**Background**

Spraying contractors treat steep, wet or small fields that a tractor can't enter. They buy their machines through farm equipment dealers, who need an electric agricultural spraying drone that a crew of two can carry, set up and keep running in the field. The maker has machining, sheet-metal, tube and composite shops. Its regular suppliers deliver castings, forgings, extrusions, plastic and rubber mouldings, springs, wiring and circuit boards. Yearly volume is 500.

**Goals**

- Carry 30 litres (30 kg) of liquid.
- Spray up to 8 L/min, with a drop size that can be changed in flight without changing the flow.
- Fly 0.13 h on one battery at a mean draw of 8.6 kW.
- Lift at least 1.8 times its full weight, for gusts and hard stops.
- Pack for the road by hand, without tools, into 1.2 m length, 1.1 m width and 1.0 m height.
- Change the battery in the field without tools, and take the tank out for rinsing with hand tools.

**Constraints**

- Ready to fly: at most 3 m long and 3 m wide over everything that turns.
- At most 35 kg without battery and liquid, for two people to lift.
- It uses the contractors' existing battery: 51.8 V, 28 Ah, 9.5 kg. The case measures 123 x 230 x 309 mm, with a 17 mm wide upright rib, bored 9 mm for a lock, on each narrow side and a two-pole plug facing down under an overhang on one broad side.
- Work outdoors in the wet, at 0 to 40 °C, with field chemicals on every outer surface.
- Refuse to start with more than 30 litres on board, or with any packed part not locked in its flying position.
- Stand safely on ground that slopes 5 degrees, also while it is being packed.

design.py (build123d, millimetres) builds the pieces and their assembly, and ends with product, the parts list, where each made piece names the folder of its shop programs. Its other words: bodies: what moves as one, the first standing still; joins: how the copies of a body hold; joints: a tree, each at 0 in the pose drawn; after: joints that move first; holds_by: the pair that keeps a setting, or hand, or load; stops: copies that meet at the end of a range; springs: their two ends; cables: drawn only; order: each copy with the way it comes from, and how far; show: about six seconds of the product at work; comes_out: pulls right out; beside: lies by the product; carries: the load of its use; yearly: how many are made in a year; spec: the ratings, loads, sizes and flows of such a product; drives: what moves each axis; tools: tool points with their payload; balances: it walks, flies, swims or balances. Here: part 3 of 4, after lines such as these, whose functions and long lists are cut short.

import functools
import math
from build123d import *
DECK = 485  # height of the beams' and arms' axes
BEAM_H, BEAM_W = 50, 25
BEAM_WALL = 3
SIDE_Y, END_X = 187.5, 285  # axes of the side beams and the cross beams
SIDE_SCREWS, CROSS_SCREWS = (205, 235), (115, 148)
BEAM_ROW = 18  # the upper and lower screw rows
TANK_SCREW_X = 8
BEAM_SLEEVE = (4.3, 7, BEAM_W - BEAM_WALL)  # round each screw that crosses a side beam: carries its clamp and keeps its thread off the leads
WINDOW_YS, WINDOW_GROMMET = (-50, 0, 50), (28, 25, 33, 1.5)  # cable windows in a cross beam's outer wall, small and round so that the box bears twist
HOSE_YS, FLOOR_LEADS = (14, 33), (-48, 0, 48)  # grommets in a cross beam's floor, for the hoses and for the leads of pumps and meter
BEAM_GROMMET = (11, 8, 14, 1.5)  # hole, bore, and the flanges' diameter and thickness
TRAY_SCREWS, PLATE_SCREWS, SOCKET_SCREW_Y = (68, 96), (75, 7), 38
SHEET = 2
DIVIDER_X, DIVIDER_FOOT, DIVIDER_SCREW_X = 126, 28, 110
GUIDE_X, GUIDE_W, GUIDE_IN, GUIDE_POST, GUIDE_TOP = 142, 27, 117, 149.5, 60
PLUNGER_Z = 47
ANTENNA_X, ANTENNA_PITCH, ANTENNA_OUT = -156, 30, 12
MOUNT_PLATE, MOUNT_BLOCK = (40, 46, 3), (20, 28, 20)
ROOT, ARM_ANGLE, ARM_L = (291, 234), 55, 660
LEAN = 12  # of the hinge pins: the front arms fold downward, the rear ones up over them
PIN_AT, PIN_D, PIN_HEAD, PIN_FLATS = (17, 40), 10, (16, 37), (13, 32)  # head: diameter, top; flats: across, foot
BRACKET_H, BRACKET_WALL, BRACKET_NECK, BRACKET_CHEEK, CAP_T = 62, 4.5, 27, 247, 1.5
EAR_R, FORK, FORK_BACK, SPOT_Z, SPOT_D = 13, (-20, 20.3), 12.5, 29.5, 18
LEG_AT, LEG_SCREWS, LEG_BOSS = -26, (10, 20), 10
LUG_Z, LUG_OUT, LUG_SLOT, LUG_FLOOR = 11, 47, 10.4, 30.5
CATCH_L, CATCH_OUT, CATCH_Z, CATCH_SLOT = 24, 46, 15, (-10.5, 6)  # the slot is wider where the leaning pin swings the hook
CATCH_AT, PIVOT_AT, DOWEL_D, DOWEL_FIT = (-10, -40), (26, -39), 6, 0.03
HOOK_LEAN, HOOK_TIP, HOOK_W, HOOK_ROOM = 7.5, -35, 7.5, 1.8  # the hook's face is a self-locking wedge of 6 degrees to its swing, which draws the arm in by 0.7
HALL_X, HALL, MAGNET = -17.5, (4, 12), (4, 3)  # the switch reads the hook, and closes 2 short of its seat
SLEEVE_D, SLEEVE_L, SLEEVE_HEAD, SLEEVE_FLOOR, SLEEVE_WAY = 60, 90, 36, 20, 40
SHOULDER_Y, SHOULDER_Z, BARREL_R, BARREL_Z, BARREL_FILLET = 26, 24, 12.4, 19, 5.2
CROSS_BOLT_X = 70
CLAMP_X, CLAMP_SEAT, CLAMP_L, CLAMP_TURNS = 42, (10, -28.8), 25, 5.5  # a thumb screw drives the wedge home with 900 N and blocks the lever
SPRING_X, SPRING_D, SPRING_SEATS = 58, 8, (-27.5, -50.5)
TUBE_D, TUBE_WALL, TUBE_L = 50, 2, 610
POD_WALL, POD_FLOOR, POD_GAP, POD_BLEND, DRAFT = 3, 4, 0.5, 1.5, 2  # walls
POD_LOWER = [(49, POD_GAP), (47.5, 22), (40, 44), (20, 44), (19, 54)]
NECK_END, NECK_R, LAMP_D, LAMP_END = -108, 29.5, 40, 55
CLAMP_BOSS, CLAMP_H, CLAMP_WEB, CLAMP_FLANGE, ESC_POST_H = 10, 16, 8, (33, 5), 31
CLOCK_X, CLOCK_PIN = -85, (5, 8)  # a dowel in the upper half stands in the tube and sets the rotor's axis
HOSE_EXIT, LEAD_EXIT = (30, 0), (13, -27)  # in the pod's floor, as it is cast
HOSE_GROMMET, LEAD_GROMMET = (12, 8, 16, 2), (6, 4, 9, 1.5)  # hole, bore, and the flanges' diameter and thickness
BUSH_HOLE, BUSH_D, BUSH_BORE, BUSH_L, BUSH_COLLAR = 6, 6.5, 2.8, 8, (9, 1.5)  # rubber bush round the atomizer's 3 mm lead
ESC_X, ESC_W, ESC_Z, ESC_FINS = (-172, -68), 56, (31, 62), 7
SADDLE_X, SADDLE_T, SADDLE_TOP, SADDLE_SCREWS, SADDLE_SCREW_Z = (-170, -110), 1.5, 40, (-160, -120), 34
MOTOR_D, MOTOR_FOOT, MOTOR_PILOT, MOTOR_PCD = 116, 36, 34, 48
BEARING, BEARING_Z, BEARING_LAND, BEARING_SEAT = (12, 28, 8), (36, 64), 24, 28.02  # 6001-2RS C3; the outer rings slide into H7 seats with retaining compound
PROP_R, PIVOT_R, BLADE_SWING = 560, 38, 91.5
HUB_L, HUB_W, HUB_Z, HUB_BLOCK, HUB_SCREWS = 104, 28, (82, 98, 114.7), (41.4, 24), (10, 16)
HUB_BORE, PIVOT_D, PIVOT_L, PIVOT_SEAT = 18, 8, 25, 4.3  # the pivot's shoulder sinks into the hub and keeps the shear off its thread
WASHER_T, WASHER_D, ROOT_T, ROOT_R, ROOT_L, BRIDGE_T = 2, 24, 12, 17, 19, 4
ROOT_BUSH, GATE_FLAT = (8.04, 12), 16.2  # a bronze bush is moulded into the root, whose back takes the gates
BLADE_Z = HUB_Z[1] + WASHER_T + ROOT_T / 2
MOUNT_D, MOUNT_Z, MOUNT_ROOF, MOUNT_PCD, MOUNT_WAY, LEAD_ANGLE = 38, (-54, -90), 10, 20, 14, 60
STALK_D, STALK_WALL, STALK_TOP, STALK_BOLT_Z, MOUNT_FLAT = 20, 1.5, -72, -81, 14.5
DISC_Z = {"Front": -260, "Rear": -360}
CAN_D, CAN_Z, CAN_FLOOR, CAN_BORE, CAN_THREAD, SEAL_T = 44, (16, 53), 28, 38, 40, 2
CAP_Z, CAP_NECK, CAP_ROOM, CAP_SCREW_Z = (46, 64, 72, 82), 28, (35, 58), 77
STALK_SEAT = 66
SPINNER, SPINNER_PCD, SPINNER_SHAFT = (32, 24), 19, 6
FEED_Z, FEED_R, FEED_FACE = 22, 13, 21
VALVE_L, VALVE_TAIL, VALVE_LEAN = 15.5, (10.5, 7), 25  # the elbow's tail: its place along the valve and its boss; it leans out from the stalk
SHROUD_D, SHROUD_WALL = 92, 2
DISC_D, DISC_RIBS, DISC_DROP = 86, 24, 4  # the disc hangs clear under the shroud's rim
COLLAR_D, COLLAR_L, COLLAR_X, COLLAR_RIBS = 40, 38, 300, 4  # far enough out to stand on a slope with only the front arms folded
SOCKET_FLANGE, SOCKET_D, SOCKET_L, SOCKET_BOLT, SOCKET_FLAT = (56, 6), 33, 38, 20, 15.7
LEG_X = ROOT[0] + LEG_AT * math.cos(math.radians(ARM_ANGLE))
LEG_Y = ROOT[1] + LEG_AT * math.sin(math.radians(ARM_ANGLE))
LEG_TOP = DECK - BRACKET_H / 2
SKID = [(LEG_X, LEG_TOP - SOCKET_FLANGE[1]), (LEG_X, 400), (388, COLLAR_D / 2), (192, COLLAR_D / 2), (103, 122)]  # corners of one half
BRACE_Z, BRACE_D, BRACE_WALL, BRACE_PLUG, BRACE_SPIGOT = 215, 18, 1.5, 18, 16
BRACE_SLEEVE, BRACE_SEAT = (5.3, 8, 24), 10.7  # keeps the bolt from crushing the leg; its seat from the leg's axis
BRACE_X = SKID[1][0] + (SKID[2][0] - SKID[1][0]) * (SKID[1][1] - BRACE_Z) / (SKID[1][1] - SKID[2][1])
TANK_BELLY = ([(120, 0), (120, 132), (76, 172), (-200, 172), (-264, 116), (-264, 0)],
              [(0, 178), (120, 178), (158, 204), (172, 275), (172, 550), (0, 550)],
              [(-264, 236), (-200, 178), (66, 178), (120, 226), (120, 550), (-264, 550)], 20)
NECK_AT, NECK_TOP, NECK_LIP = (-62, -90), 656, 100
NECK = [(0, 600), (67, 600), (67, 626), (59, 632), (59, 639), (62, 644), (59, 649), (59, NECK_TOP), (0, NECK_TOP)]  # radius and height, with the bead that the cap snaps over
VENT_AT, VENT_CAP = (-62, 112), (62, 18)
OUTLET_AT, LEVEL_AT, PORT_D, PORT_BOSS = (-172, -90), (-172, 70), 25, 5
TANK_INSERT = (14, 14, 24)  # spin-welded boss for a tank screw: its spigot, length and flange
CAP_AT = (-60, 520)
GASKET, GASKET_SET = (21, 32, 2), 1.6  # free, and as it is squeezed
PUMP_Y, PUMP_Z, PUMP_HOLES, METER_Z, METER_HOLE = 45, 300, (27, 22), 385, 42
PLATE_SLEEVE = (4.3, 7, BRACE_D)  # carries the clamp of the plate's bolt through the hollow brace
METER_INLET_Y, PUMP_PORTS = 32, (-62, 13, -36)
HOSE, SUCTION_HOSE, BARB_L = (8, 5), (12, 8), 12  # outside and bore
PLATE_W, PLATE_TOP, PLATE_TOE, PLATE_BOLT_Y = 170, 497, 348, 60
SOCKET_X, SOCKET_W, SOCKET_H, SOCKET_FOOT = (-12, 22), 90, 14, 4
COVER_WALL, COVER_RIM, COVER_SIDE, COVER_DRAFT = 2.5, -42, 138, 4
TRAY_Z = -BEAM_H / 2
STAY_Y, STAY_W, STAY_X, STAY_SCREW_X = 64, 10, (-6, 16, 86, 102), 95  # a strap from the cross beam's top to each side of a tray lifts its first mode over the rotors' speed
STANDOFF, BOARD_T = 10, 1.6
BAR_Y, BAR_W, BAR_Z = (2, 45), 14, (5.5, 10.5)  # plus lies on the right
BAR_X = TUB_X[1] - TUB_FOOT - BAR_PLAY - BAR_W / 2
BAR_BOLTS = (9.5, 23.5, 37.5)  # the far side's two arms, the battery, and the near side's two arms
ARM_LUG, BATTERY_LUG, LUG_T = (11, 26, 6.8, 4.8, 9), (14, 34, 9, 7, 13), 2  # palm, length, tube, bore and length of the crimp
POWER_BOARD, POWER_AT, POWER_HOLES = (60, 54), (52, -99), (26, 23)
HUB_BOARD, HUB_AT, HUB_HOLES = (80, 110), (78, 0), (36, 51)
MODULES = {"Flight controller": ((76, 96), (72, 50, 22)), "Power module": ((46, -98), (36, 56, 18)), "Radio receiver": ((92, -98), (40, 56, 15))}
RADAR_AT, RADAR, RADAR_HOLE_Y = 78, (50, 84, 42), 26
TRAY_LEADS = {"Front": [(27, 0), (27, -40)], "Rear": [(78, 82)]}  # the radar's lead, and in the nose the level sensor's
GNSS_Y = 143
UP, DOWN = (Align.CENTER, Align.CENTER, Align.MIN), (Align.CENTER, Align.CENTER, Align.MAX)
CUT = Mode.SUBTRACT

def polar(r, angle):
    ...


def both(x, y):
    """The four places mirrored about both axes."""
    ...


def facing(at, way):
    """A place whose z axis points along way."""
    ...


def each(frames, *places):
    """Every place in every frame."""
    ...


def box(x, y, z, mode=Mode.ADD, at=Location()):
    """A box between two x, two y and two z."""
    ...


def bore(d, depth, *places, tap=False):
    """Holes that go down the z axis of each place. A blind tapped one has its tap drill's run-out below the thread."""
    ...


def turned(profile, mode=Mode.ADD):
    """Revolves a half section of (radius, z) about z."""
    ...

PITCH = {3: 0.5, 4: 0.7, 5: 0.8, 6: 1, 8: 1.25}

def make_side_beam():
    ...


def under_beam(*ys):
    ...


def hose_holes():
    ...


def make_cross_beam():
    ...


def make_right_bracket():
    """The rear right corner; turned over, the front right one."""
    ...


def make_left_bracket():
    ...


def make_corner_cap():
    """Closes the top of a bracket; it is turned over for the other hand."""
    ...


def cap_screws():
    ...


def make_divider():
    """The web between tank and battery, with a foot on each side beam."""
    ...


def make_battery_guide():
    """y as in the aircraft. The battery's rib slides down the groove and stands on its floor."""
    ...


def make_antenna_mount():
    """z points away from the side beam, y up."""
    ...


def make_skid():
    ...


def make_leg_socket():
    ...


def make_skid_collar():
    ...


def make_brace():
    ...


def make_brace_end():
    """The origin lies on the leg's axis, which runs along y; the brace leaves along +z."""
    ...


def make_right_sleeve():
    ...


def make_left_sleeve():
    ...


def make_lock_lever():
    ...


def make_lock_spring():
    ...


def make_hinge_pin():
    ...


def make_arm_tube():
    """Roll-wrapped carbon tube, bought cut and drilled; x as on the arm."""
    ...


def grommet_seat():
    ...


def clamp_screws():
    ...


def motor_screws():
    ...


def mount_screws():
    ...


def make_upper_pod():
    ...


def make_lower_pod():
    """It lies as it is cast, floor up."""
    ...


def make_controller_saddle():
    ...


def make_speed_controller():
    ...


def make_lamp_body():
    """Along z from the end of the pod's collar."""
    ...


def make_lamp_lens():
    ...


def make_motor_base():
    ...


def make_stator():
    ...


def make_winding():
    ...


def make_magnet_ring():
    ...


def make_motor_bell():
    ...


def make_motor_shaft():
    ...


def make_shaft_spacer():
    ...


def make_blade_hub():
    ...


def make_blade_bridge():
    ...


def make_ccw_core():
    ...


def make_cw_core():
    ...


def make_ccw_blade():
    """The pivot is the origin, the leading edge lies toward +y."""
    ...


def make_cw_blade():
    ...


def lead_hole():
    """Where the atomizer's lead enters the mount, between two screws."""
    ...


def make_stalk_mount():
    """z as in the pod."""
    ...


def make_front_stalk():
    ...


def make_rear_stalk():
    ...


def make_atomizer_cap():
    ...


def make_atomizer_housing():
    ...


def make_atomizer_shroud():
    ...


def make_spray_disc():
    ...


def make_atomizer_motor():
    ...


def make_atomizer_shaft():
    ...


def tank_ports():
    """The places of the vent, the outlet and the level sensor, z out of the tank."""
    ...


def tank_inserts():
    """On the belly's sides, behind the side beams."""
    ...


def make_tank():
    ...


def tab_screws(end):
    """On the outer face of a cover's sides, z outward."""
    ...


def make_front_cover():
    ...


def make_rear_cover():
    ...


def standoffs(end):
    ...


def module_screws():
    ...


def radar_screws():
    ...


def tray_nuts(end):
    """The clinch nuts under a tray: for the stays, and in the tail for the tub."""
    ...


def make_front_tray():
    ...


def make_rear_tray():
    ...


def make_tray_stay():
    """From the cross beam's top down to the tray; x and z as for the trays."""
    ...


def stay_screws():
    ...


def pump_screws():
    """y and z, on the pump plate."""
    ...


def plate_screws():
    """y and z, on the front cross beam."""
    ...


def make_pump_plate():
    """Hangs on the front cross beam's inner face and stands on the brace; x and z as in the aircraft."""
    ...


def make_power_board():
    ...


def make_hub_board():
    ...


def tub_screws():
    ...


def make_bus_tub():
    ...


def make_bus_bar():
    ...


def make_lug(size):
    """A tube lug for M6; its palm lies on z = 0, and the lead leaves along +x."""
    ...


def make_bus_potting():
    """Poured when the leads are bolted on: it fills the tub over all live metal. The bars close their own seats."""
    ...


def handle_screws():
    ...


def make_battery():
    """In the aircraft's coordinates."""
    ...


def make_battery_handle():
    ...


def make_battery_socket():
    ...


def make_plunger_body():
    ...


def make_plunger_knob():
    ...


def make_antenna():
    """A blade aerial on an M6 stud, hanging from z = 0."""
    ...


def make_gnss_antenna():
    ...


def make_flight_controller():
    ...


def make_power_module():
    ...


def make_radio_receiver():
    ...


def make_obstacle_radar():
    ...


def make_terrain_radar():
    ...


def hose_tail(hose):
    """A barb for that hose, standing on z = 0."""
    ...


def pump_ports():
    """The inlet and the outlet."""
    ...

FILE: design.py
def make_pump():
    """Its foot lies on x = 0 and it stands out toward -x; the head is below the motor."""
    with BuildPart() as pump:
        box((-6, 0), (-33, 33), (-30, 30))
        box((PUMP_PORTS[0], -4), (-28, 28), (-52, -14))
        fillet(pump.edges().filter_by(Axis.Z).group_by(Axis.X)[0], 10)
        with Locations((-33, 0, -14)):
            Cylinder(25, 70, align=UP)
        chamfer(pump.edges().group_by(Axis.Z)[-1], 3)
        add([at * hose_tail(hose) for at, hose in zip(pump_ports(), (SUCTION_HOSE, HOSE))])
        bore(4, 8, *[facing((0, y, z), (1, 0, 0)) for y, z in both(*PUMP_HOLES)])
    return pump.part


def meter_inlets():
    return [facing((-40, s * METER_INLET_Y, 0), (-1, 0, 0)) for s in (-1, 1)]


def make_flow_meter():
    """Two channels, each with an inlet in front and two outlets on top, under the cross beam's grommets."""
    with BuildPart() as meter:
        box((-40, 0), (-50, 50), (-14, 14))
        fillet(meter.edges().filter_by(Axis.X), 5)
        add([at * hose_tail(HOSE) for at in meter_inlets() + [Pos(-BEAM_W / 2, s * y, 14) for y in HOSE_YS for s in (1, -1)]])
        bore(4, 8, *[facing((0, s * METER_HOLE, 0), (1, 0, 0)) for s in (1, -1)])
    return meter.part


def valve_tail():
    """Where the hose sits on the valve's elbow; -x points up the stalk."""
    return Pos(0, 0, VALVE_TAIL[0]) * Rot(0, VALVE_LEAN - 90, 0) * Pos(0, 0, VALVE_TAIL[1])


def make_check_valve():
    """An M5 stud below z = 0, and a swivel elbow with a tail for the hose."""
    with BuildPart() as valve:
        turned([(0, -4), (2.5, -4), (2.5, 0), (4.8, 0), (4.8, VALVE_L - 1), (3.8, VALVE_L), (0, VALVE_L)])
        with BuildSketch():
            RegularPolygon(10 / 2, 6, major_radius=False)
        extrude(amount=5)
        with Locations(valve_tail()):
            Cylinder(HOSE[0] / 2, VALVE_TAIL[1], align=DOWN)
        bore(3, VALVE_TAIL[0] + 6, facing((0, 0, -4), (0, 0, -1)))
        bore(2.8, VALVE_TAIL[1], valve_tail())
        add(valve_tail() * hose_tail(HOSE))
    return valve.part


def make_tank_fitting():
    """A spin-weld boss with a G1/2 thread; z points out of the tank."""
    with BuildPart() as fitting:
        turned([(10.5, -6), (PORT_D / 2 - 0.2, -6), (PORT_D / 2 - 0.2, 0), (22, 0), (22, 2), (17, PORT_BOSS), (10.5, PORT_BOSS)])
    return fitting.part


def make_tank_insert():
    """A spin-weld boss with a blind brass M4 thread; z points out of the tank."""
    (spigot, length, flange), face = TANK_INSERT, SIDE_Y - BEAM_W / 2 - TANK_BELLY[1][-2][0]
    with BuildPart() as insert:
        turned([(0, face - length), (spigot / 2 - 0.2, face - length), (spigot / 2 - 0.2, 0), (flange / 2, 0), (flange / 2, 1), (flange / 2 - 4, face), (0, face)])
        bore(4, length - 2, Pos(0, 0, face))
    return insert.part


def make_level_sensor():
    with BuildPart() as sensor:
        turned([(0, -12), (10.5, -12), (10.5, 0), (16, 0), (16, 3), (12, 3), (12, 20), (10, 22), (0, 22)])
        with BuildSketch(Plane.XY.offset(3)):
            RegularPolygon(27 / 2, 6, major_radius=False)
        extrude(amount=6)
    return sensor.part


def make_filler_cap():
    """It stands on its rim. Its lip snaps under the neck's bead, and its seal then presses the strainer's flange on the neck."""
    bead, seal = NECK[5][0], NECK_TOP + 1.5 - NECK[4][1] + 2
    r, top = bead + 3, seal + 4
    with BuildPart() as cap:
        turned([(bead + 0.5, 0), (r, 0), (r, top - 2), (r - 2, top), (0, top), (0, top - 2), (NECK_LIP / 2, top - 2), (NECK_LIP / 2, seal - 0.4), (bead + 0.5, seal - 0.4),
                (bead + 0.5, 6), (bead - 1.5, 3)])
        with Locations((0, 0, 4)), PolarLocations(r, 16):
            Cylinder(1.5, top - 8, align=UP)
    return cap.part


def make_vent_cap():
    r, height = VENT_CAP[0] / 2, VENT_CAP[1]
    with BuildPart() as cap:
        turned([(4, -12), (10.5, -12), (10.5, 0), (r, 0), (r, height - 2), (r - 2, height), (0, height), (0, height - 3), (r - 3, height - 3), (r - 3, 3),
                (4, 3)])
        with Locations((0, 0, height / 2)), PolarLocations(r + 1, 20):
            Cylinder(2, height, mode=CUT)
        bore(3, 3, *[Pos(s * 26, 0, 3) for s in (1, -1)])
    return cap.part


def outlet_tails():
    return [facing((20, s * 9, 10), (1, 0, 0)) for s in (-1, 1)]


def make_tank_outlet():
    """A strainer on a G1/2 elbow with two hose tails."""
    with BuildPart() as outlet:
        turned([(0, -40), (8.5, -40), (8.5, -12), (10.5, -12), (10.5, 0), (19, 0), (19, 17), (16, 20), (0, 20)])
        with Locations(outlet_tails()):
            Cylinder(SUCTION_HOSE[0] / 2, 8, align=DOWN)
        bore(13, 52, facing((0, 0, -40), (0, 0, -1)))
        bore(28, 9, Pos(0, 0, 14.5))
        with Locations((0, 0, -12.5)), PolarLocations(7.5, 8):  # the strainer's slots reach down to the tank's floor
            Box(4, 2, 24, align=DOWN, mode=CUT)
        bore(SUCTION_HOSE[1] - 2.2, 16, *outlet_tails())
        add([at * hose_tail(SUCTION_HOSE) for at in outlet_tails()])
    return outlet.part


def make_filler_strainer():
    r = NECK_LIP / 2 - 1
    with BuildPart() as basket:
        turned([(0, -70), (r - 12, -70), (r, 0), (r + 8, 0), (r + 8, 1.5), (r - 1.2, 1.5), (r - 13, -68.8), (0, -68.8)])
        with Locations((0, 0, -70)), GridLocations(9, 0, 6, 1):
            Box(4, 44, 4, mode=CUT)
    return basket.part


# ---------------------------------------------------------------- Standard parts

HEADS = {"ISO4762": {3: (5.5, 3, 2.5), 4: (7, 4, 3), 5: (8.5, 5, 4)}, "ISO7380": {3: (5.7, 1.65, 2), 4: (7.6, 2.2, 2.5), 5: (9.5, 2.75, 3), 6: (10.5, 3.3, 4)}}  # across, high, key


@functools.cache
def make_screw(name):
    """A socket cap or button head screw by its name, such as ISO4762 M4x12."""
    kind, size = name.split()
    d, length = map(int, size[1:].split("x"))
    head, height, key = HEADS[kind][d]
    crown = [(head / 2, 0.9 * height), (0.45 * head, height)] if kind == "ISO4762" else [(head / 2, 0.15 * height), (0.43 * head, 0.55 * height), (0.25 * head, height)]
    with BuildPart() as screw:
        turned([(0, -length), (0.38 * d, -length), (d / 2, 0.12 * d - length), (d / 2, 0), (head / 2, 0), *crown, (0, height)])
        with BuildSketch(Plane.XY.offset(height)):
            RegularPolygon(key / 2, 6, major_radius=False)
        extrude(amount=-0.55 * height, mode=CUT)
    return screw.part


def make_shoulder_screw():
    r, top = PIVOT_D / 2 - 0.01, PIVOT_L + 5.5  # ISO 7379, h8
    with BuildPart() as screw:
        turned([(0, -11), (2.4, -11), (3, -10.4), (3, -2.6), (2.3, -2.6), (2.3, 0), (r, 0), (r, PIVOT_L), (6.5, PIVOT_L), (6.5, top - 0.5), (6, top), (0, top)])
        with BuildSketch(Plane.XY.offset(top)):
            RegularPolygon(2, 6, major_radius=False)
        extrude(amount=-3.3, mode=CUT)
    return screw.part


def make_thumb_screw():
    """DIN 464 M5; its collar's face lies on z = 0."""
    with BuildPart() as screw:
        turned([(0, -CLAMP_L), (2, -CLAMP_L), (2.5, 0.5 - CLAMP_L), (2.5, 0), (5, 0), (5, 7.5), (9.5, 7.5), (10, 8), (10, 11), (9.5, 11.5), (0, 11.5)])
        with Locations((0, 0, 9.5)), PolarLocations(10, 30):
            Box(0.6, 0.6, 4, rotation=(0, 0, 45), mode=CUT)
    return screw.part


def make_lock_nut(d):
    flats, body, height = {4: (7, 3.2, 5), 5: (8, 4.7, 6.2), 8: (13, 6.8, 9.2)}[d]
    with BuildPart() as nut:
        with BuildSketch():
            RegularPolygon(flats / 2, 6, major_radius=False)
        extrude(amount=body)
        with Locations((0, 0, body)):
            Cone(0.47 * flats, 0.4 * flats, height - body, align=UP)
        Cylinder(d / 2, 3 * height, mode=CUT)
    return nut.part


def make_clinch_nut(d):
    body, height, shank = {3: (6.3, 1.5, 4.2), 4: (7.9, 2, 5.4)}[d]
    with BuildPart() as nut:
        turned([(d / 2, -0.9), (shank / 2, -0.9), (shank / 2, 0), (body / 2, 0), (body / 2, height), (d / 2, height)])
    return nut.part


def make_standoff():
    with BuildPart() as standoff:
        Cylinder(3.25, STANDOFF, align=UP)
        chamfer(standoff.edges().filter_by(GeomType.CIRCLE), 0.44)
        with BuildSketch():
            RegularPolygon(5.5 / 2, 6, major_radius=False, rotation=30)
            Circle(1.5, mode=CUT)
        extrude(amount=STANDOFF, mode=Mode.INTERSECT)
    return standoff.part


def make_ring(inside, outside, height):
    """A washer, a seal or one ring of a bearing, standing on z = 0."""
    with BuildPart() as ring:
        Cylinder(outside / 2, height, align=UP)
        Cylinder(inside / 2, height, align=UP, mode=CUT)
    return ring.part


def make_grommet(size, panel):
    """The panel's outer face lies on z = 0."""
    hole, way, flange, t = size
    with BuildPart() as grommet:
        with Locations((0, 0, t / 2), (0, 0, -panel - t / 2)):
            Cylinder(flange / 2, t)
        fillet(grommet.edges().filter_by(GeomType.CIRCLE), 0.4 * t)
        Cylinder(hole / 2, panel, align=DOWN)
        bore(way, panel + 2 * t, Pos(0, 0, t))
    return grommet.part


def make_lead_bush():
    """Its collar stands on z = 0. It is drawn as sold, before the hole squeezes it on the lead."""
    r, (collar, t) = BUSH_D / 2, BUSH_COLLAR
    with BuildPart() as bush:
        turned([(BUSH_BORE / 2, -BUSH_L), (r - 0.6, -BUSH_L), (r, 1.5 - BUSH_L), (r, 0), (collar / 2, 0), (collar / 2, t - 0.5), (collar / 2 - 0.5, t),
                (BUSH_BORE / 2, t)])
    return bush.part


def make_pin(d, length):
    """A dowel, a magnet or a barrel sensor, standing on z = 0."""
    with BuildPart() as pin:
        Cylinder(d / 2, length, align=UP)
        chamfer(pin.edges().filter_by(GeomType.CIRCLE), d / 12)
    return pin.part


def make_flanged_bush():
    """As it sits in its H7 bore; it is sold some hundredths larger."""
    with BuildPart() as bush:
        turned([(5, -11), (5.8, -11), (6, -10.4), (6, 0), (9, 0), (9, 1), (5.5, 1), (5, 0.5)])
    return bush.part


def make_circlip(groove):
    """DIN 471, 1 thick, sprung into its groove."""
    r = groove / 2
    with BuildPart() as ring:
        with BuildSketch():
            with Locations((0, 0.36)):
                Circle(r + 1.44)
            with Locations((0, -0.6 * r)):
                Rectangle(10, r + 3.3, align=(Align.CENTER, Align.MAX))
            Circle(r + 3.3, mode=Mode.INTERSECT)
            Circle(r, mode=CUT)
            Rectangle(3.3, 2 * groove, align=(Align.CENTER, Align.MAX), mode=CUT)
            with Locations([polar(r + 1.7, 270 + a) for a in (28, -28)]):
                Circle(0.75, mode=CUT)
        extrude(amount=1)
    return ring.part


# ---------------------------------------------------------------- Where everything sits

CORNERS = {"front left": (-1, -1), "rear left": (1, -1), "rear right": (1, 1), "front right": (-1, 1)}
ROTOR_ANGLES = {"front left": 116, "rear left": 138, "rear right": 182, "front right": 93}
ENDS, SIDES = {"Front": -1, "Rear": 1}, {"Left": -1, "Right": 1}
OVER, ABOUT = Rot(180, 0, 0), Rot(0, 0, 180)


def heading(sx, sy):
    return sy * (ARM_ANGLE if sx > 0 else 180 - ARM_ANGLE)


def end_of(sx):
    return "Front" if sx < 0 else "Rear"


def only(frames, test):
    """The frames of those corners whose signs pass the test."""
    return [frame for corner, frame in frames.items() if test(*CORNERS[corner])]


ARM = {c: Pos(sx * ROOT[0], sy * ROOT[1], DECK) * Rot(0, 0, heading(sx, sy)) for c, (sx, sy) in CORNERS.items()}
HANDED = {c: ARM[c] * (OVER if sx < 0 else Location()) for c, (sx, sy) in CORNERS.items()}  # brackets and sleeves
FLANK = {c: ARM[c] * (OVER if sx * sy < 0 else Location()) for c, (sx, sy) in CORNERS.items()}  # y toward the fold
PIVOT = {c: HANDED[c] * Pos(PIN_AT[0], sy * PIN_AT[1]) * Rot(0, LEAN, 0) for c, (sx, sy) in CORNERS.items()}
POD = {c: ARM[c] * Pos(ARM_L, 0, 0) for c in CORNERS}
ROTOR = {c: POD[c] * Rot(0, 0, ROTOR_ANGLES[c] - heading(*signs)) for c, signs in CORNERS.items()}
ATOMIZER = {c: POD[c] * Pos(0, 0, DISC_Z[end_of(sx)]) for c, (sx, sy) in CORNERS.items()}
SOCKET = {c: ARM[c] * Pos(LEG_AT, 0, -BRACKET_H / 2) for c in CORNERS}
END = {"Front": Pos(-END_X, 0, DECK) * ABOUT, "Rear": Pos(END_X, 0, DECK)}
SIDE = {"Left": Pos(0, -SIDE_Y, DECK) * OVER, "Right": Pos(0, SIDE_Y, DECK)}
GUIDE = {"Left": Pos(GUIDE_X, 0, DECK) * ABOUT, "Right": Pos(GUIDE_X, 0, DECK)}
AERIAL = [Plane((ANTENNA_X, s * (SIDE_Y + BEAM_W / 2), DECK), x_dir=(-s, 0, 0), z_dir=(0, s, 0)).location for s in SIDES.values()]
BLADE_PIVOTS = [Pos(PIVOT_R, 0, 0), ABOUT * Pos(PIVOT_R, 0, 0)]
PLATE_FACE = Pos(BEAM_W / 2 - END_X, 0, 0)
PLATE_SEATS = [Pos(-BRACE_X, s * PLATE_BOLT_Y, BRACE_Z - BRACE_D / 2) for s in (1, -1)]
SPLAY = math.degrees(math.atan2(SKID[2][0] - SKID[1][0], SKID[1][1] - SKID[2][1]))
TAB_SEATS = [END[end] * at for end in ENDS for at in tab_screws(end)]
POSTS = [END[end] * Pos(x, y, TRAY_Z) for end in ENDS for x, y in standoffs(end)]
BUS = END["Rear"] * Pos(0, 0, TRAY_Z)
STAYS = each(END, Pos(0, STAY_Y, 0), Pos(0, -STAY_Y, 0))
STACKS = [BUS * Pos(BAR_X, s * y, BAR_Z[1] + LUG_T) * ABOUT for y in BAR_BOLTS[::2] for s in (1, -1)]  # two lugs, back to back
BATTERY_BOLTS = [BUS * Pos(BAR_X, s * BAR_BOLTS[1], BAR_Z[1]) * ABOUT for s in (1, -1)]


def side_screws(*xs, rows=(0,)):
    return each(SIDE, *[facing((x, BEAM_W / 2, z), (0, 1, 0)) for x in xs for z in rows])


def across(x, y, z):
    """On both sides of the aircraft at each end, facing outward."""
    return [facing((sx * x, sy * y, z), (0, sy, 0)) for sx, sy in CORNERS.values()]


PLACES = {
    # Frame
    "Side beam": list(SIDE.values()),
    "Cross beam": list(END.values()),
    "Left bracket": only(HANDED, lambda sx, sy: sy < 0),
    "Right bracket": only(HANDED, lambda sx, sy: sy > 0),
    "Corner cap": [ARM[c] * Pos(0, 0, (BRACKET_H + CAP_T) / 2) * (OVER if sx * sy < 0 else Location()) for c, (sx, sy) in CORNERS.items()],
    "Corner cap screw": each(ARM, *[Pos(x, y, BRACKET_H / 2 + CAP_T) for x, y in cap_screws()]),
    "Side beam screw": side_screws(*SIDE_SCREWS, *[-x for x in SIDE_SCREWS]),
    "Cross beam screw": each(END, *[facing((-BEAM_W / 2, s * y, 0), (-1, 0, 0)) for y in CROSS_SCREWS for s in (1, -1)]),
    "Beam sleeve": each(side_screws(DIVIDER_SCREW_X, GUIDE_X, rows=(BEAM_ROW, -BEAM_ROW)) + side_screws(TANK_SCREW_X), Pos(0, 0, -BEAM_W)),
    "Beam hose grommet": each([END["Front"]], *hose_holes()),
    "Beam lead grommet": each([END["Front"]], *under_beam(*FLOOR_LEADS)),
    "Window grommet": each(END, *[facing((BEAM_W / 2, y, 0), (1, 0, 0)) for y in WINDOW_YS]),
    "Divider": [Pos(DIVIDER_X, 0, DECK)],
    "Divider nut": each(side_screws(DIVIDER_SCREW_X, rows=(BEAM_ROW, -BEAM_ROW)), Pos(0, 0, -BEAM_W - SHEET) * OVER),
    "Divider screw": side_screws(DIVIDER_SCREW_X, rows=(BEAM_ROW, -BEAM_ROW)),
    "Battery guide": list(GUIDE.values()),
    "Guide screw": side_screws(GUIDE_X, rows=(BEAM_ROW, -BEAM_ROW)),
    "Battery lock body": each(GUIDE, facing((0, GUIDE_POST, PLUNGER_Z), (0, 1, 0))),
    "Battery lock knob": each(GUIDE, facing((0, GUIDE_POST, PLUNGER_Z), (0, 1, 0))),
    "Antenna grommet": AERIAL,
    "Antenna mount": AERIAL,
    "Antenna mount screw": each(AERIAL, *[Pos(x, y, MOUNT_PLATE[2]) for x, y in both(ANTENNA_PITCH / 2, BEAM_ROW)]),
    "Radio antenna": each(AERIAL, Pos(0, -MOUNT_BLOCK[1] / 2, ANTENNA_OUT) * Rot(-90, 0, 0)),
    # Landing gear
    "Leg socket": list(SOCKET.values()),
    "Leg socket screw": each(SOCKET, *[Pos(x, y, -SOCKET_FLANGE[1]) * OVER for x, y in both(*LEG_SCREWS)]),
    "Skid": [Pos(0, -LEG_Y, 0) * ABOUT, Pos(0, LEG_Y, 0)],
    "Skid collar": [facing((sx * COLLAR_X, sy * LEG_Y, COLLAR_D / 2), (1, 0, 0)) for sx, sy in CORNERS.values()],
    "Leg bolt": across(LEG_X, LEG_Y + SOCKET_FLAT, LEG_TOP - SOCKET_BOLT),
    "Leg nut": each(across(LEG_X, LEG_Y - SOCKET_FLAT, LEG_TOP - SOCKET_BOLT), OVER),
    "Brace": [Plane((s * BRACE_X, 0, BRACE_Z), x_dir=(0, 0, 1), z_dir=(0, 1, 0)).location for s in ENDS.values()],
    "Brace end": [Pos(sx * BRACE_X, sy * LEG_Y, BRACE_Z) * Rot(0, -sx * SPLAY, 0) * Rot(sy * 90, 0, 0) for sx, sy in CORNERS.values()],
    "Brace sleeve": across(BRACE_X, LEG_Y - BRACE_SEAT, BRACE_Z),
    "Brace bolt": across(BRACE_X, LEG_Y - BRACE_SEAT + BRACE_SLEEVE[2], BRACE_Z),
    # Arm hinges and locks
    "Left sleeve": only(HANDED, lambda sx, sy: sy < 0),
    "Right sleeve": only(HANDED, lambda sx, sy: sy > 0),
    "Hinge bush": each(PIVOT, Pos(0, 0, BARREL_Z), OVER * Pos(0, 0, BARREL_Z)),
    "Hinge pin": list(PIVOT.values()),
    "Hinge washer": each(PIVOT, Pos(0, 0, -SPOT_Z) * OVER),
    "Hinge nut": each(PIVOT, Pos(0, 0, -SPOT_Z - 1.6) * OVER),
    "Catch pin": each(FLANK, Pos(*CATCH_AT, -CATCH_Z)),
    "Lever pin": each(FLANK, Pos(*PIVOT_AT, -LUG_Z)),
    "Lock lever": list(FLANK.values()),
    "Lock spring": each(FLANK, facing((SPRING_X, SPRING_SEATS[0], 0), (0, -1, 0))),
    "Lock screw": each(FLANK, facing((CLAMP_X, CLAMP_SEAT[1] - CLAMP_L, 0), (0, -1, 0))),
    "Arm sensor": each(FLANK, facing((HALL_X, -LUG_FLOOR, 0), (0, 1, 0))),
    "Arm sensor magnet": each(FLANK, facing((HALL_X, HOOK_TIP - 0.3, 0), (0, -1, 0))),
    "Arm tube": list(ARM.values()),

    "Arm bolt": each(ARM, Pos(CROSS_BOLT_X, 0, SLEEVE_D / 2)),
    "Arm nut": each(ARM, Pos(CROSS_BOLT_X, 0, -SLEEVE_D / 2) * OVER),
    # Pods
    "Upper pod": list(POD.values()),
    "Pod dowel": each(POD, Pos(CLOCK_X, 0, NECK_R - CLOCK_PIN[1])),
    "Lower pod": each(POD, OVER),
    "Hose grommet": each(POD, OVER * grommet_seat()),
    "Lead grommet": each(POD, OVER * Pos(*LEAD_EXIT, POD_LOWER[2][1])),
    "Pod clamp screw": each(POD, *[Pos(x, y, -CLAMP_H) * OVER for x, y in clamp_screws()]),
    "Speed controller": list(POD.values()),
    "Speed controller screw": each(POD, *[Pos(x, y, ESC_Z[0] + 4) for x, y in clamp_screws()[2:4]]),
    "Controller saddle": list(POD.values()),
    "Saddle screw": each(POD, *[facing((x, s * (TUBE_D / 2 + SADDLE_T), SADDLE_SCREW_Z), (0, s, 0)) for x in SADDLE_SCREWS for s in (1, -1)]),
    "Lamp body": each(POD, facing((LAMP_END, 0, 0), (1, 0, 0))),
    "Lamp lens": each(POD, facing((LAMP_END, 0, 0), (1, 0, 0))),
    # Motors and propellers
    "Motor base": list(POD.values()),
    "Motor screw": each(POD, *[Pos(x, y, MOTOR_FOOT - POD_FLOOR) * OVER for x, y in motor_screws()]),
    "Rotor motor stator": list(POD.values()),
    "Rotor motor winding": list(POD.values()),
    "Bearing outer ring": each(POD, *[Pos(0, 0, z) for z in BEARING_Z]),
    "Bearing inner ring": each(POD, *[Pos(0, 0, z) for z in BEARING_Z]),
    "Rotor motor magnet ring": list(ROTOR.values()),
    "Motor bell": list(ROTOR.values()),
    "Motor shaft": list(ROTOR.values()),
    "Shaft spacer": each(ROTOR, Pos(0, 0, BEARING_Z[1] + BEARING[2])),
    "Shaft circlip": each(ROTOR, Pos(0, 0, BEARING_Z[0] - 1.05)),
    "Blade hub": list(ROTOR.values()),
    "Hub screw": each(ROTOR, *[Pos(x, y, HUB_Z[1]) for x, y in both(*HUB_SCREWS)]),
    "Lower blade washer": each(each(ROTOR, *BLADE_PIVOTS), Pos(0, 0, HUB_Z[1])),
    "CW propeller blade": each(each(only(ROTOR, lambda sx, sy: sx == sy), *BLADE_PIVOTS), Pos(0, 0, BLADE_Z)),
    "CCW propeller blade": each(each(only(ROTOR, lambda sx, sy: sx != sy), *BLADE_PIVOTS), Pos(0, 0, BLADE_Z)),
    "CW blade core": each(each(only(ROTOR, lambda sx, sy: sx == sy), *BLADE_PIVOTS), Pos(0, 0, BLADE_Z)),
    "CCW blade core": each(each(only(ROTOR, lambda sx, sy: sx != sy), *BLADE_PIVOTS), Pos(0, 0, BLADE_Z)),
    "Blade bush": each(each(ROTOR, *BLADE_PIVOTS), Pos(0, 0, BLADE_Z - ROOT_T / 2)),
    "Upper blade washer": each(each(ROTOR, *BLADE_PIVOTS), Pos(0, 0, BLADE_Z + ROOT_T / 2)),
    "Blade wave washer": each(each(ROTOR, *BLADE_PIVOTS), Pos(0, 0, BLADE_Z + ROOT_T / 2 + WASHER_T)),
    "Blade bridge": each(ROTOR, Pos(0, 0, HUB_Z[2])),
    "Blade pivot screw": each(each(ROTOR, *BLADE_PIVOTS), Pos(0, 0, HUB_Z[1] - PIVOT_SEAT)),
    # Atomizers
    "Stalk mount": list(POD.values()),
    "Stalk mount screw": each(POD, *[Pos(x, y, MOUNT_Z[0] + POD_FLOOR) for x, y in mount_screws()]),
    "Mount lead bush": each(POD, lead_hole()),
    "Front stalk": each(only(POD, lambda sx, sy: sx < 0), Pos(0, 0, STALK_TOP)),
    "Rear stalk": each(only(POD, lambda sx, sy: sx > 0), Pos(0, 0, STALK_TOP)),
    "Stalk bolt": each(POD, facing((0, MOUNT_FLAT, STALK_BOLT_Z), (0, 1, 0))),
    "Stalk nut": each(POD, facing((0, -MOUNT_FLAT, STALK_BOLT_Z), (0, -1, 0))),
    "Atomizer cap": list(ATOMIZER.values()),
    "Cap lead bush": each(ATOMIZER, Pos(0, 0, STALK_SEAT)),
    "Atomizer cap screw": each(ATOMIZER, facing((-CAP_NECK / 2, 0, CAP_SCREW_Z), (-1, 0, 0))),
    "Atomizer sealing ring": each(ATOMIZER, Pos(0, 0, CAN_Z[1])),
    "Atomizer housing": list(ATOMIZER.values()),
    "Atomizer motor": list(ATOMIZER.values()),
    "Atomizer motor shaft": list(ATOMIZER.values()),
    "Atomizer shroud": list(ATOMIZER.values()),
    "Atomizer motor screw": each(ATOMIZER, *[Pos(0, s * SPINNER_PCD / 2, CAN_Z[0] - SHROUD_WALL) * OVER for s in (1, -1)]),
    "Spray disc": each(ATOMIZER, Pos(0, 0, -DISC_DROP)),
    "Spray disc screw": each(ATOMIZER, Pos(0, 0, -1 - DISC_DROP) * OVER),
    "Anti-drip valve": each(ATOMIZER, Pos(FEED_FACE, 0, FEED_Z) * Rot(0, 90, 0)),
    # Nose and tail
    "Front tray": [END["Front"]],
    "Rear tray": [END["Rear"]],
    "Tray grommet": [END[end] * Pos(*at, TRAY_Z) for end in ENDS for at in TRAY_LEADS[end]],
    "Tray nut": [END[end] * Pos(*at, TRAY_Z - SHEET) * OVER for end in ENDS for at in tray_nuts(end)],
    "Tray stay": STAYS,
    "Stay screw": each(STAYS, *stay_screws()),
    "Bus tub": [BUS],
    "Bus tub screw": each([BUS], *tub_screws()),
    "Bus bar": [BUS * Pos(BAR_X, s * sum(BAR_Y) / 2, BAR_Z[0]) for s in (1, -1)],
    "Arm lug": each(STACKS, OVER) + STACKS,
    "Arm lug screw": each(STACKS, Pos(0, 0, LUG_T)),
    "Battery lug": BATTERY_BOLTS,
    "Battery lug screw": each(BATTERY_BOLTS, Pos(0, 0, LUG_T)),
    "Bus potting": [BUS],
    "Tray screw": each(END, *[Pos(0, s * y, TRAY_Z - SHEET) * OVER for y in TRAY_SCREWS for s in (1, -1)]),
    "Cover nut": each(TAB_SEATS, Pos(0, 0, -COVER_WALL - SHEET) * OVER),
    "Cover screw": TAB_SEATS,
    "Front cover": [END["Front"]],
    "Rear cover": [END["Rear"]],
    "Standoff": POSTS,
    "Standoff screw": each(POSTS, Pos(0, 0, -SHEET) * OVER),
    "Hub board": [END["Front"] * Pos(*HUB_AT, TRAY_Z + STANDOFF)],
    "Power board": [END["Rear"] * Pos(*POWER_AT, TRAY_Z + STANDOFF)],
    "Board screw": each(POSTS, Pos(0, 0, STANDOFF + BOARD_T)),
    **{name: [END["Front"] * Pos(*at, TRAY_Z)] for name, (at, _) in MODULES.items()},
    "Module screw": [END["Front"] * Pos(x, y, TRAY_Z - SHEET) * OVER for x, y in module_screws()],
    "Obstacle radar": [END["Front"] * Pos(RADAR_AT, 0, TRAY_Z - SHEET)],
    "Terrain radar": [END["Rear"] * Pos(RADAR_AT, 0, TRAY_Z - SHEET)],
    "Radar screw": each(END, *[Pos(x, y, TRAY_Z) for x, y in radar_screws()]),
    "GNSS antenna": [END["Front"] * Pos(0, s * GNSS_Y, BEAM_H / 2) for s in (1, -1)],
    "Battery socket": [END["Rear"]],
    "Battery socket screw": [END["Rear"] * Pos(0, s * SOCKET_SCREW_Y, BEAM_H / 2 + SOCKET_FOOT) for s in (1, -1)],
    "Battery": [Location()],
    "Battery handle": [Location()],
    "Battery handle screw": each(handle_screws(), Pos(0, 0, 4)),
    # Spray system
    "Pump plate": [Location()],
    "Pump plate screw": [PLATE_FACE * facing((SHEET, y, z), (1, 0, 0)) for y, z in plate_screws()],
    "Pump plate nut": each(PLATE_SEATS, Pos(0, 0, BRACE_D + SHEET)),
    "Pump plate sleeve": PLATE_SEATS,
    "Pump plate washer": each(PLATE_SEATS, OVER),
    "Pump plate bolt": each(PLATE_SEATS, OVER * Pos(0, 0, 0.8)),
    "Pump": [PLATE_FACE * Pos(0, s * PUMP_Y, PUMP_Z) for s in SIDES.values()],
    "Flow meter": [PLATE_FACE * Pos(0, 0, METER_Z)],
    "Pump screw": [PLATE_FACE * facing((SHEET, y, z), (1, 0, 0)) for y, z in pump_screws()],
    "Tank": [Location()],
    "Tank insert": tank_inserts(),
    "Tank screw": side_screws(TANK_SCREW_X),
    "Tank fitting": tank_ports(),
    "Tank gasket": each(tank_ports(), Pos(0, 0, PORT_BOSS + (GASKET_SET - GASKET[2]) / 2)),
    "Vent cap": [tank_ports()[0] * Pos(0, 0, PORT_BOSS + GASKET_SET)],
    "Tank outlet": [tank_ports()[1] * Pos(0, 0, PORT_BOSS + GASKET_SET)],
    "Level sensor": [tank_ports()[2] * Pos(0, 0, PORT_BOSS + GASKET_SET)],
    "Filler strainer": [Pos(*NECK_AT, NECK_TOP)],
    "Filler cap": [Pos(*CAP_AT, 0)],
}


def placed(name, shape):
    return [at * shape for at in PLACES[name]]


def screws(name):
    return placed(name, make_screw(SCREWS[name]))


SCREWS = {
    "Corner cap screw": "ISO7380 M5x10", "Side beam screw": "ISO7380 M5x16", "Cross beam screw": "ISO7380 M5x16", "Leg socket screw": "ISO7380 M5x16",
    "Leg bolt": "ISO4762 M5x40", "Brace bolt": "ISO4762 M5x40", "Arm bolt": "ISO4762 M5x70",
    "Tank screw": "ISO7380 M4x35", "Tray screw": "ISO7380 M3x6", "Pump plate screw": "ISO7380 M3x6", "Atomizer cap screw": "ISO7380 M4x8",
    "Pump screw": "ISO7380 M4x8",
    "Divider screw": "ISO7380 M4x30", "Pump plate bolt": "ISO7380 M4x30", "Guide screw": "ISO7380 M4x35", "Stalk bolt": "ISO7380 M4x35",
    "Pod clamp screw": "ISO4762 M4x30", "Speed controller screw": "ISO4762 M4x12", "Motor screw": "ISO4762 M4x12", "Stalk mount screw": "ISO4762 M4x12",
    "Battery handle screw": "ISO4762 M4x12", "Hub screw": "ISO4762 M4x16", "Battery socket screw": "ISO7380 M3x8",
    "Antenna mount screw": "ISO7380 M3x6", "Standoff screw": "ISO7380 M3x6", "Board screw": "ISO7380 M3x6", "Module screw": "ISO7380 M3x6",
    "Radar screw": "ISO7380 M3x6", "Stay screw": "ISO7380 M3x6", "Bus tub screw": "ISO7380 M3x6", "Arm lug screw": "ISO7380 M6x10", "Battery lug screw": "ISO7380 M6x8",
    "Saddle screw": "ISO7380 M3x8", "Cover screw": "ISO7380 M3x8", "Spray disc screw": "ISO7380 M3x8", "Atomizer motor screw": "ISO4762 M3x20"}


if __name__ == "__main__":
    assembly = Compound(children=[
        *placed("Side beam", make_side_beam()),  # Side beam
        *placed("Cross beam", make_cross_beam()),  # Cross beam
        *placed("Left bracket", make_left_bracket()),  # Left bracket
        *placed("Right bracket", make_right_bracket()),  # Right bracket
        *placed("Corner cap", make_corner_cap()),  # Corner cap
        *screws("Corner cap screw"),  # Corner cap screw
        *screws("Side beam screw"),  # Side beam screw
        *screws("Cross beam screw"),  # Cross beam screw
        *placed("Beam sleeve", make_ring(*BEAM_SLEEVE)),  # Beam sleeve
        *placed("Beam hose grommet", make_grommet(BEAM_GROMMET, BEAM_WALL)),  # Beam hose grommet
        *placed("Beam lead grommet", make_grommet(LEAD_GROMMET, BEAM_WALL)),  # Beam lead grommet
        *placed("Window grommet", make_grommet(WINDOW_GROMMET, BEAM_WALL)),  # Window grommet
        *placed("Divider", make_divider()),  # Divider
        *placed("Divider nut", make_clinch_nut(4)),  # Divider nut
        *screws("Divider screw"),  # Divider screw
        *placed("Battery guide", make_battery_guide()),  # Battery guide
        *screws("Guide screw"),  # Guide screw
        *placed("Battery lock body", make_plunger_body()),  # Battery lock body
        *placed("Battery lock knob", make_plunger_knob()),  # Battery lock knob
        *placed("Antenna grommet", make_grommet(LEAD_GROMMET, BEAM_WALL)),  # Antenna grommet
        *placed("Antenna mount", make_antenna_mount()),  # Antenna mount
        *screws("Antenna mount screw"),  # Antenna mount screw
        *placed("Radio antenna", make_antenna()),  # Radio antenna
        *placed("Leg socket", make_leg_socket()),  # Leg socket
        *screws("Leg socket screw"),  # Leg socket screw
        *placed("Skid", make_skid()),  # Skid
        *placed("Skid collar", make_skid_collar()),  # Skid collar
        *screws("Leg bolt"),  # Leg bolt
        *placed("Leg nut", make_lock_nut(5)),  # Leg nut
        *placed("Brace", make_brace()),  # Brace
        *placed("Brace end", make_brace_end()),  # Brace end
        *placed("Brace sleeve", make_ring(*BRACE_SLEEVE)),  # Brace sleeve
        *screws("Brace bolt"),  # Brace bolt
        *placed("Left sleeve", make_left_sleeve()),  # Left sleeve
        *placed("Right sleeve", make_right_sleeve()),  # Right sleeve
        *placed("Hinge bush", make_flanged_bush()),  # Hinge bush
        *placed("Hinge pin", make_hinge_pin()),  # Hinge pin
        *placed("Hinge washer", make_ring(8.4, 16, 1.6)),  # Hinge washer
        *placed("Hinge nut", make_lock_nut(8)),  # Hinge nut
        *placed("Catch pin", make_pin(DOWEL_D, 2 * CATCH_Z)),  # Catch pin
        *placed("Lever pin", make_pin(DOWEL_D, 2 * LUG_Z)),  # Lever pin
        *placed("Lock lever", make_lock_lever()),  # Lock lever
        *placed("Lock spring", make_lock_spring()),  # Lock spring
        *placed("Lock screw", make_thumb_screw()),  # Lock screw
        *placed("Arm sensor", make_pin(*HALL)),  # Arm sensor
        *placed("Arm sensor magnet", make_pin(*MAGNET)),  # Arm sensor magnet
        *placed("Arm tube", make_arm_tube()),  # Arm tube
        *screws("Arm bolt"),  # Arm bolt
        *placed("Arm nut", make_lock_nut(5)),  # Arm nut
        *placed("Upper pod", make_upper_pod()),  # Upper pod
        *placed("Pod dowel", make_pin(*CLOCK_PIN)),  # Pod dowel
        *placed("Lower pod", make_lower_pod()),  # Lower pod
        *placed("Hose grommet", make_grommet(HOSE_GROMMET, SHEET)),  # Hose grommet
        *placed("Lead grommet", make_grommet(LEAD_GROMMET, POD_WALL)),  # Lead grommet
        *screws("Pod clamp screw"),  # Pod clamp screw
        *placed("Speed controller", make_speed_controller()),  # Speed controller
        *screws("Speed controller screw"),  # Speed controller screw
        *placed("Controller saddle", make_controller_saddle()),  # Controller saddle
        *screws("Saddle screw"),  # Saddle screw
        *placed("Lamp body", make_lamp_body()),  # Lamp body
        *placed("Lamp lens", make_lamp_lens()),  # Lamp lens
        *placed("Motor base", make_motor_base()),  # Motor base
        *screws("Motor screw"),  # Motor screw
        *placed("Rotor motor stator", make_stator()),  # Rotor motor stator
        *placed("Rotor motor winding", make_winding()),  # Rotor motor winding
        *placed("Bearing outer ring", make_ring(17.1, *BEARING[1:])),  # Bearing outer ring
        *placed("Bearing inner ring", make_ring(BEARING[0], 17.1, BEARING[2])),  # Bearing inner ring
        *placed("Rotor motor magnet ring", make_magnet_ring()),  # Rotor motor magnet ring
        *placed("Motor bell", make_motor_bell()),  # Motor bell
        *placed("Motor shaft", make_motor_shaft()),  # Motor shaft
        *placed("Shaft spacer", make_shaft_spacer()),  # Shaft spacer
        *placed("Shaft circlip", make_circlip(11.5)),  # Shaft circlip
        *placed("Blade hub", make_blade_hub()),  # Blade hub
        *screws("Hub screw"),  # Hub screw
        *placed("Lower blade washer", make_ring(8.4, WASHER_D, WASHER_T)),  # Lower blade washer
        *placed("CW propeller blade", make_cw_blade()),  # CW propeller blade
        *placed("CCW propeller blade", make_ccw_blade()),  # CCW propeller blade
        *placed("CW blade core", make_cw_core()),  # CW blade core
        *placed("CCW blade core", make_ccw_core()),  # CCW blade core
        *placed("Blade bush", make_ring(*ROOT_BUSH, ROOT_T)),  # Blade bush
        *placed("Upper blade washer", make_ring(8.4, WASHER_D, WASHER_T)),  # Upper blade washer
        *placed("Blade wave washer", make_ring(8.4, 16, 0.5)),  # Blade wave washer
        *placed("Blade bridge", make_blade_bridge()),  # Blade bridge
        *placed("Blade pivot screw", make_shoulder_screw()),  # Blade pivot screw
        *placed("Stalk mount", make_stalk_mount()),  # Stalk mount
        *screws("Stalk mount screw"),  # Stalk mount screw
        *placed("Mount lead bush", make_lead_bush()),  # Mount lead bush
        *placed("Front stalk", make_front_stalk()),  # Front stalk
        *placed("Rear stalk", make_rear_stalk()),  # Rear stalk
        *screws("Stalk bolt"),  # Stalk bolt
        *placed("Stalk nut", make_lock_nut(4)),  # Stalk nut
        *placed("Atomizer cap", make_atomizer_cap()),  # Atomizer cap
        *placed("Cap lead bush", make_lead_bush()),  # Cap lead bush
        *screws("Atomizer cap screw"),  # Atomizer cap screw
        *placed("Atomizer sealing ring", make_ring(CAN_THREAD + 0.2, CAN_D + 1, SEAL_T)),  # Atomizer sealing ring
        *placed("Atomizer housing", make_atomizer_housing()),  # Atomizer housing
        *placed("Atomizer motor", make_atomizer_motor()),  # Atomizer motor
        *placed("Atomizer motor shaft", make_atomizer_shaft()),  # Atomizer motor shaft
        *placed("Atomizer shroud", make_atomizer_shroud()),  # Atomizer shroud
        *screws("Atomizer motor screw"),  # Atomizer motor screw
        *placed("Spray disc", make_spray_disc()),  # Spray disc
        *screws("Spray disc screw"),  # Spray disc screw
        *placed("Anti-drip valve", make_check_valve()),  # Anti-drip valve
        *placed("Front tray", make_front_tray()),  # Front tray
        *placed("Rear tray", make_rear_tray()),  # Rear tray
        *placed("Tray grommet", make_grommet(LEAD_GROMMET, SHEET)),  # Tray grommet
        *placed("Tray nut", make_clinch_nut(3)),  # Tray nut
        *placed("Tray stay", make_tray_stay()),  # Tray stay
        *screws("Stay screw"),  # Stay screw
        *placed("Bus tub", make_bus_tub()),  # Bus tub
        *screws("Bus tub screw"),  # Bus tub screw
        *placed("Bus bar", make_bus_bar()),  # Bus bar
        *placed("Arm lug", make_lug(ARM_LUG)),  # Arm lug
        *screws("Arm lug screw"),  # Arm lug screw
        *placed("Battery lug", make_lug(BATTERY_LUG)),  # Battery lug
        *screws("Battery lug screw"),  # Battery lug screw
        *placed("Bus potting", make_bus_potting()),  # Bus potting
        *screws("Tray screw"),  # Tray screw
        *placed("Cover nut", make_clinch_nut(3)),  # Cover nut
        *screws("Cover screw"),  # Cover screw
        *placed("Front cover", make_front_cover()),  # Front cover
        *placed("Rear cover", make_rear_cover()),  # Rear cover
        *placed("Standoff", make_standoff()),  # Standoff
        *screws("Standoff screw"),  # Standoff screw
        *placed("Hub board", make_hub_board()),  # Hub board
        *placed("Power board", make_power_board()),  # Power board
        *screws("Board screw"),  # Board screw
        *placed("Flight controller", make_flight_controller()),  # Flight controller
        *placed("Power module", make_power_module()),  # Power module
        *placed("Radio receiver", make_radio_receiver()),  # Radio receiver
        *screws("Module screw"),  # Module screw
        *placed("Obstacle radar", make_obstacle_radar()),  # Obstacle radar
        *placed("Terrain radar", make_terrain_radar()),  # Terrain radar
        *screws("Radar screw"),  # Radar screw
        *placed("GNSS antenna", make_gnss_antenna()),  # GNSS antenna
        *placed("Battery socket", make_battery_socket()),  # Battery socket
        *screws("Battery socket screw"),  # Battery socket screw
        *placed("Battery", make_battery()),  # Battery
        *placed("Battery handle", make_battery_handle()),  # Battery handle
        *screws("Battery handle screw"),  # Battery handle screw
        *placed("Pump plate", make_pump_plate()),  # Pump plate
        *screws("Pump plate screw"),  # Pump plate screw
        *placed("Pump plate nut", make_lock_nut(4)),  # Pump plate nut
        *placed("Pump plate sleeve", make_ring(*PLATE_SLEEVE)),  # Pump plate sleeve
        *placed("Pump plate washer", make_ring(4.3, 9, 0.8)),  # Pump plate washer
        *screws("Pump plate bolt"),  # Pump plate bolt
        *placed("Pump", make_pump()),  # Pump
        *placed("Flow meter", make_flow_meter()),  # Flow meter
        *screws("Pump screw"),  # Pump screw
        *placed("Tank", make_tank()),  # Tank
        *placed("Tank insert", make_tank_insert()),  # Tank insert
        *screws("Tank screw"),  # Tank screw
        *placed("Tank fitting", make_tank_fitting()),  # Tank fitting
        *placed("Tank gasket", make_ring(*GASKET)),  # Tank gasket
        *placed("Vent cap", make_vent_cap()),  # Vent cap
        *placed("Tank outlet", make_tank_outlet()),  # Tank outlet
        *placed("Level sensor", make_level_sensor()),  # Level sensor
        *placed("Filler strainer", make_filler_strainer()),  # Filler strainer
        *placed("Filler cap", make_filler_cap()),  # Filler cap
    ])

# ---------------------------------------------------------------- The product

PAYLOAD, PEAK_THRUST = 30, 345  # kg of liquid, and newtons of each rotor at its 15 N m, which it reaches at 3,380 rpm
ALL = (0, 0)
BLACK, POWDER, ORANGE, BRIGHT = "#1b1c1e anodised", "#1b1c1e paint", "#f4641e plastic", "aluminium"


def copies(names, where=ALL):
    """The copies of these pieces at a corner, an end or a side, given as the signs of x and y."""
    sx, sy = CORNERS.get(where, where)
    return [f"{name}-{i + 1}" for name in names.split(", ") for i, at in enumerate(PLACES[name]) if sx * at.position.X >= 0 and sy * at.position.Y >= 0]


def place_of(copy):
    name, number = copy.rsplit("-", 1)
    return PLACES[name][int(number) - 1]


def spot(at, x=0.0, y=0.0, z=0.0):
    return [round(v, 3) for v in (at * Pos(x, y, z)).position]


def way(at, x=0.0, y=0.0, z=0.0):
    return [round(v, 5) for v in ((at * Pos(x, y, z)).position - at.position).normalized()]


def nearest(copy, names):
    return min(copies(names), key=lambda other: (place_of(other).position - place_of(copy).position).length)


def joined(names, to, how):
    return [[copy, nearest(copy, to), how] for copy in copies(names)]


def thread(male, d, length, *places, pitch=None, start=0):
    """Threads that go down the z axis of each place."""
    return [{"male": male, "d": d, "pitch": pitch or PITCH[d], "from": spot(at, z=-start), "to": spot(at, z=-length)} for at in places]


def made(material, finish, *names, **more):
    return {name: {"folder": name.lower().replace(" ", "_"), "material": material, "finish": finish, **more} for name in names}


def bought(what, *names, **more):
    return {name: {"bought": what, **more} for name in names}


def unit(name, what, material, finish, grams, **more):
    return bought(what, name, material=material, finish=finish, grams=grams, **more)


SLEEVES, BRACKETS, BLADES, STALKS = "Left sleeve, Right sleeve", "Left bracket, Right bracket", "CW propeller blade, CCW propeller blade", "Front stalk, Rear stalk"
CORES = "CW blade core, CCW blade core"
ROTOR_MOTOR = "frameless brushless outrunner 106 x 18, 36N42P, 95 rpm/V, 51.8 V, 150 A peak, sensorless"
SPINNER_MOTOR = "sealed brushless atomizer motor 32 x 24 with driver, PWM speed input and two bearings, 51.8 V 80 W, 15000 rpm"
PLUNGER = "index plunger M16x1.5, pin 8, travel 8, with rest position"
PACK = "smart lithium battery pack in a hard case, 14S 51.8 V 28 Ah, 25C, with protection board, thermistor, precharge, power switch and two-pole blade plug"
LAMP = "LED navigation lamp 40 mm, 12 V 3 W, sealed"
PATCH_SCREWS = ("Cover screw", "Atomizer motor screw", "Battery handle screw", "Radar screw", "Bus tub screw", "Tank screw")  # thread lock would crack the plastics that they hold
BRIGHT_SCREWS = ("Side beam screw", "Corner cap screw", "Tank screw", "Divider screw", "Guide screw", "Antenna mount screw", "Cover screw", "Saddle screw",
                 "Speed controller screw", "Pod clamp screw")

PIECES = {
    **made("aluminium 6063-T6", BLACK, "Brace", "Front stalk", "Rear stalk"),
    **made("aluminium 6061-T6", BLACK, "Side beam", "Cross beam", "Left bracket", "Right bracket", "Left sleeve", "Right sleeve", "Battery guide",
           "Antenna mount", "Leg socket", "Brace end", "Motor base", "Motor bell"),
    **made("aluminium 6061-T6", POWDER, "Skid"),
    **made("aluminium 7075-T6", BLACK, "Blade hub", "Blade bridge", "Lock lever"),
    **made("aluminium 6061-T6", BRIGHT, "Stalk mount"),
    **made("aluminium 6061-T6", "#3c3e42 anodised", "Atomizer cap", threads=thread(True, CAN_THREAD, CAN_Z[1] - CAP_Z[0], Pos(0, 0, CAN_Z[1]), pitch=1)),
    **made("aluminium 6061-T6", "#3c3e42 anodised", "Atomizer housing", threads=thread(False, CAN_THREAD, 9, Pos(0, 0, CAN_Z[1]), pitch=1)),
    **made("aluminium 5052-H32", BLACK, "Corner cap", "Divider", "Front tray", "Rear tray", "Tray stay", "Pump plate", "Controller saddle"),
    **made("copper", "tin", "Bus bar"),
    **made("PA6-GF30 V0", "#18191b plastic", "Bus tub"),
    **made("aluminium A380", POWDER, "Upper pod", "Lower pod"),
    **made("stainless steel 303", "stainless steel", "Shaft spacer"),
    **made("stainless steel 420", "stainless steel", "Hinge pin", threads=thread(True, 8, 12.5, Pos(0, 0, -SPOT_Z - 0.5))),
    **made("stainless steel 420", "stainless steel", "Motor shaft"),
    **made("stainless steel 304", "stainless steel", "Lock spring"),
    **made("PA6-GF30", "#202329 plastic", "CW propeller blade", "CCW propeller blade", "CW blade core", "CCW blade core"),
    **made("ASA", "#18191b plastic", "Atomizer shroud"),
    **made("acetal (POM)", "#18191b plastic", "Spray disc"),
    **made("ASA", ORANGE, "Front cover", "Rear cover"),
    **made("rubber EPDM", "black rubber", "Skid collar"),
    **made("HDPE", "#eef0f4 plastic", "Tank"),
    **made("FR4", "green", "Power board", "Hub board"),
    **{name: {"bought": f"{size}, A2 stainless, {'nylon patch' if name in PATCH_SCREWS else 'thread lock'}",
              "finish": "stainless steel" if name in BRIGHT_SCREWS else "blackened steel"}
       for name, size in SCREWS.items()},
    **bought("ISO7040 M8", "Hinge nut"),
    **bought("ISO7089 M8", "Hinge washer"),
    **bought("ISO7089 M4", "Pump plate washer"),
    **bought("ISO7040 M5", "Leg nut", "Arm nut"),
    **bought("ISO10511 M4", "Stalk nut", "Pump plate nut"),
    **bought("CLINCH M4", "Divider nut"),
    **bought("CLINCH M3", "Cover nut", "Tray nut"),
    **bought("ISO2338 6x22", "Lever pin", material="stainless steel 304"),
    **bought("ISO2338 5x8", "Pod dowel", material="stainless steel 304"),
    **unit("Catch pin", "hardened dowel pin 6 m6 x 30, stainless C1, ISO 8734", "stainless steel 420, hardened", "stainless steel", 6.6),
    **unit("Lock screw", "knurled thumb screw M5 x 25, with collar, head 20 x 11.5, nylon patch", "stainless steel 303", "blackened steel", 17.5,
           threads=thread(True, 5, CLAMP_L, Location())),
    **bought("MAGNET 4x3", "Arm sensor magnet"),
    **bought("DIN137 M8", "Blade wave washer"),
    **bought("BEARING 6001 2RS C3", "Bearing outer ring", "Bearing inner ring"),
    **bought("plastic washer M8, 8.4 x 24 x 2, wide, nylon", "Lower blade washer", "Upper blade washer", material="PA6", finish="black plastic", grams=0.9),
    **unit("Blade bush", "solid bronze bush 8 x 12 x 12, ISO 4379", "phosphor bronze", "bronze", 6.6),
    **unit("Blade pivot screw", "shoulder screw 8 x 25, M6, ISO 7379, 12.9, zinc flake, thread lock", "alloy steel", "zinc steel", 17,
           threads=thread(True, 6, 11, Location(), start=2.6)),
    **unit("Hinge bush", "flanged composite bush 10 x 12 x 12, flange 18", "mild steel strip with sintered bronze and PTFE lining", "tin-plated steel", 4.2),
    **unit("Shaft circlip", "shaft circlip DIN 471 12 x 1, groove 11.5 x 1.1", "stainless spring steel", "stainless steel", 0.5, flexible=True),
    **unit("Standoff", "hexagon standoff M3 x 10, female-female, 5.5 across flats, brass", "brass", "brass", 1.8,
           threads=thread(False, 3, 5, OVER, Pos(0, 0, STANDOFF))),
    **{name: {"bought": f"rubber grommet for a {hole} mm hole, {hole} x {way}, {panel} mm panel", "material": "rubber EPDM", "finish": "black rubber",
              "grams": grams, "flexible": True} for name, (hole, way, *_), panel, grams in (
        ("Hose grommet", HOSE_GROMMET, SHEET, 1), ("Beam hose grommet", BEAM_GROMMET, BEAM_WALL, 1), ("Tray grommet", LEAD_GROMMET, SHEET, 0.3),
        ("Window grommet", WINDOW_GROMMET, BEAM_WALL, 2),
        *[(name, LEAD_GROMMET, BEAM_WALL, 0.3) for name in ("Lead grommet", "Antenna grommet", "Beam lead grommet")])},
    **bought("push-in rubber cable bush for a 6 mm hole and a 3 mm lead", "Mount lead bush", "Cap lead bush", material="rubber EPDM", finish="black rubber",
             grams=0.3),
    **unit("Tank gasket", "flat rubber washer for G1/2, 21 x 32 x 2", "rubber FKM", "black rubber", 1.7),
    **unit("Pump plate sleeve", "round spacer M4 x 18, bore 4.3, outside 7", "stainless steel 304", "stainless steel", 3.4),
    **unit("Beam sleeve", "round spacer M4 x 22, bore 4.3, outside 7", "aluminium", BRIGHT, 1.4),
    **unit("Arm lug", "bare ring terminal 10 mm2, M6", "copper, tinned", "tin", 3.6),
    **unit("Battery lug", "bare ring terminal 25 mm2, M6", "copper, tinned", "tin", 6.6),
    **unit("Bus potting", "re-enterable polyurethane potting resin, two-part, V0", "polyurethane resin", "#8a8d92 plastic", 46),
    **unit("Brace sleeve", "round spacer M5 x 24, bore 5.3, outside 8", "stainless steel 304", "stainless steel", 5.3),
    **unit("Atomizer sealing ring", "flat sealing ring 40 x 45 x 2, aluminium", "aluminium", BRIGHT, 1.7),
    **unit("Battery lock body", PLUNGER, "zinc steel", "blackened steel", 35, threads=thread(True, 16, 26, Location(), pitch=1.5, start=1)),
    **unit("Battery lock knob", PLUNGER, "steel pin, blackened, with a pa6 knob", "black plastic", 35),
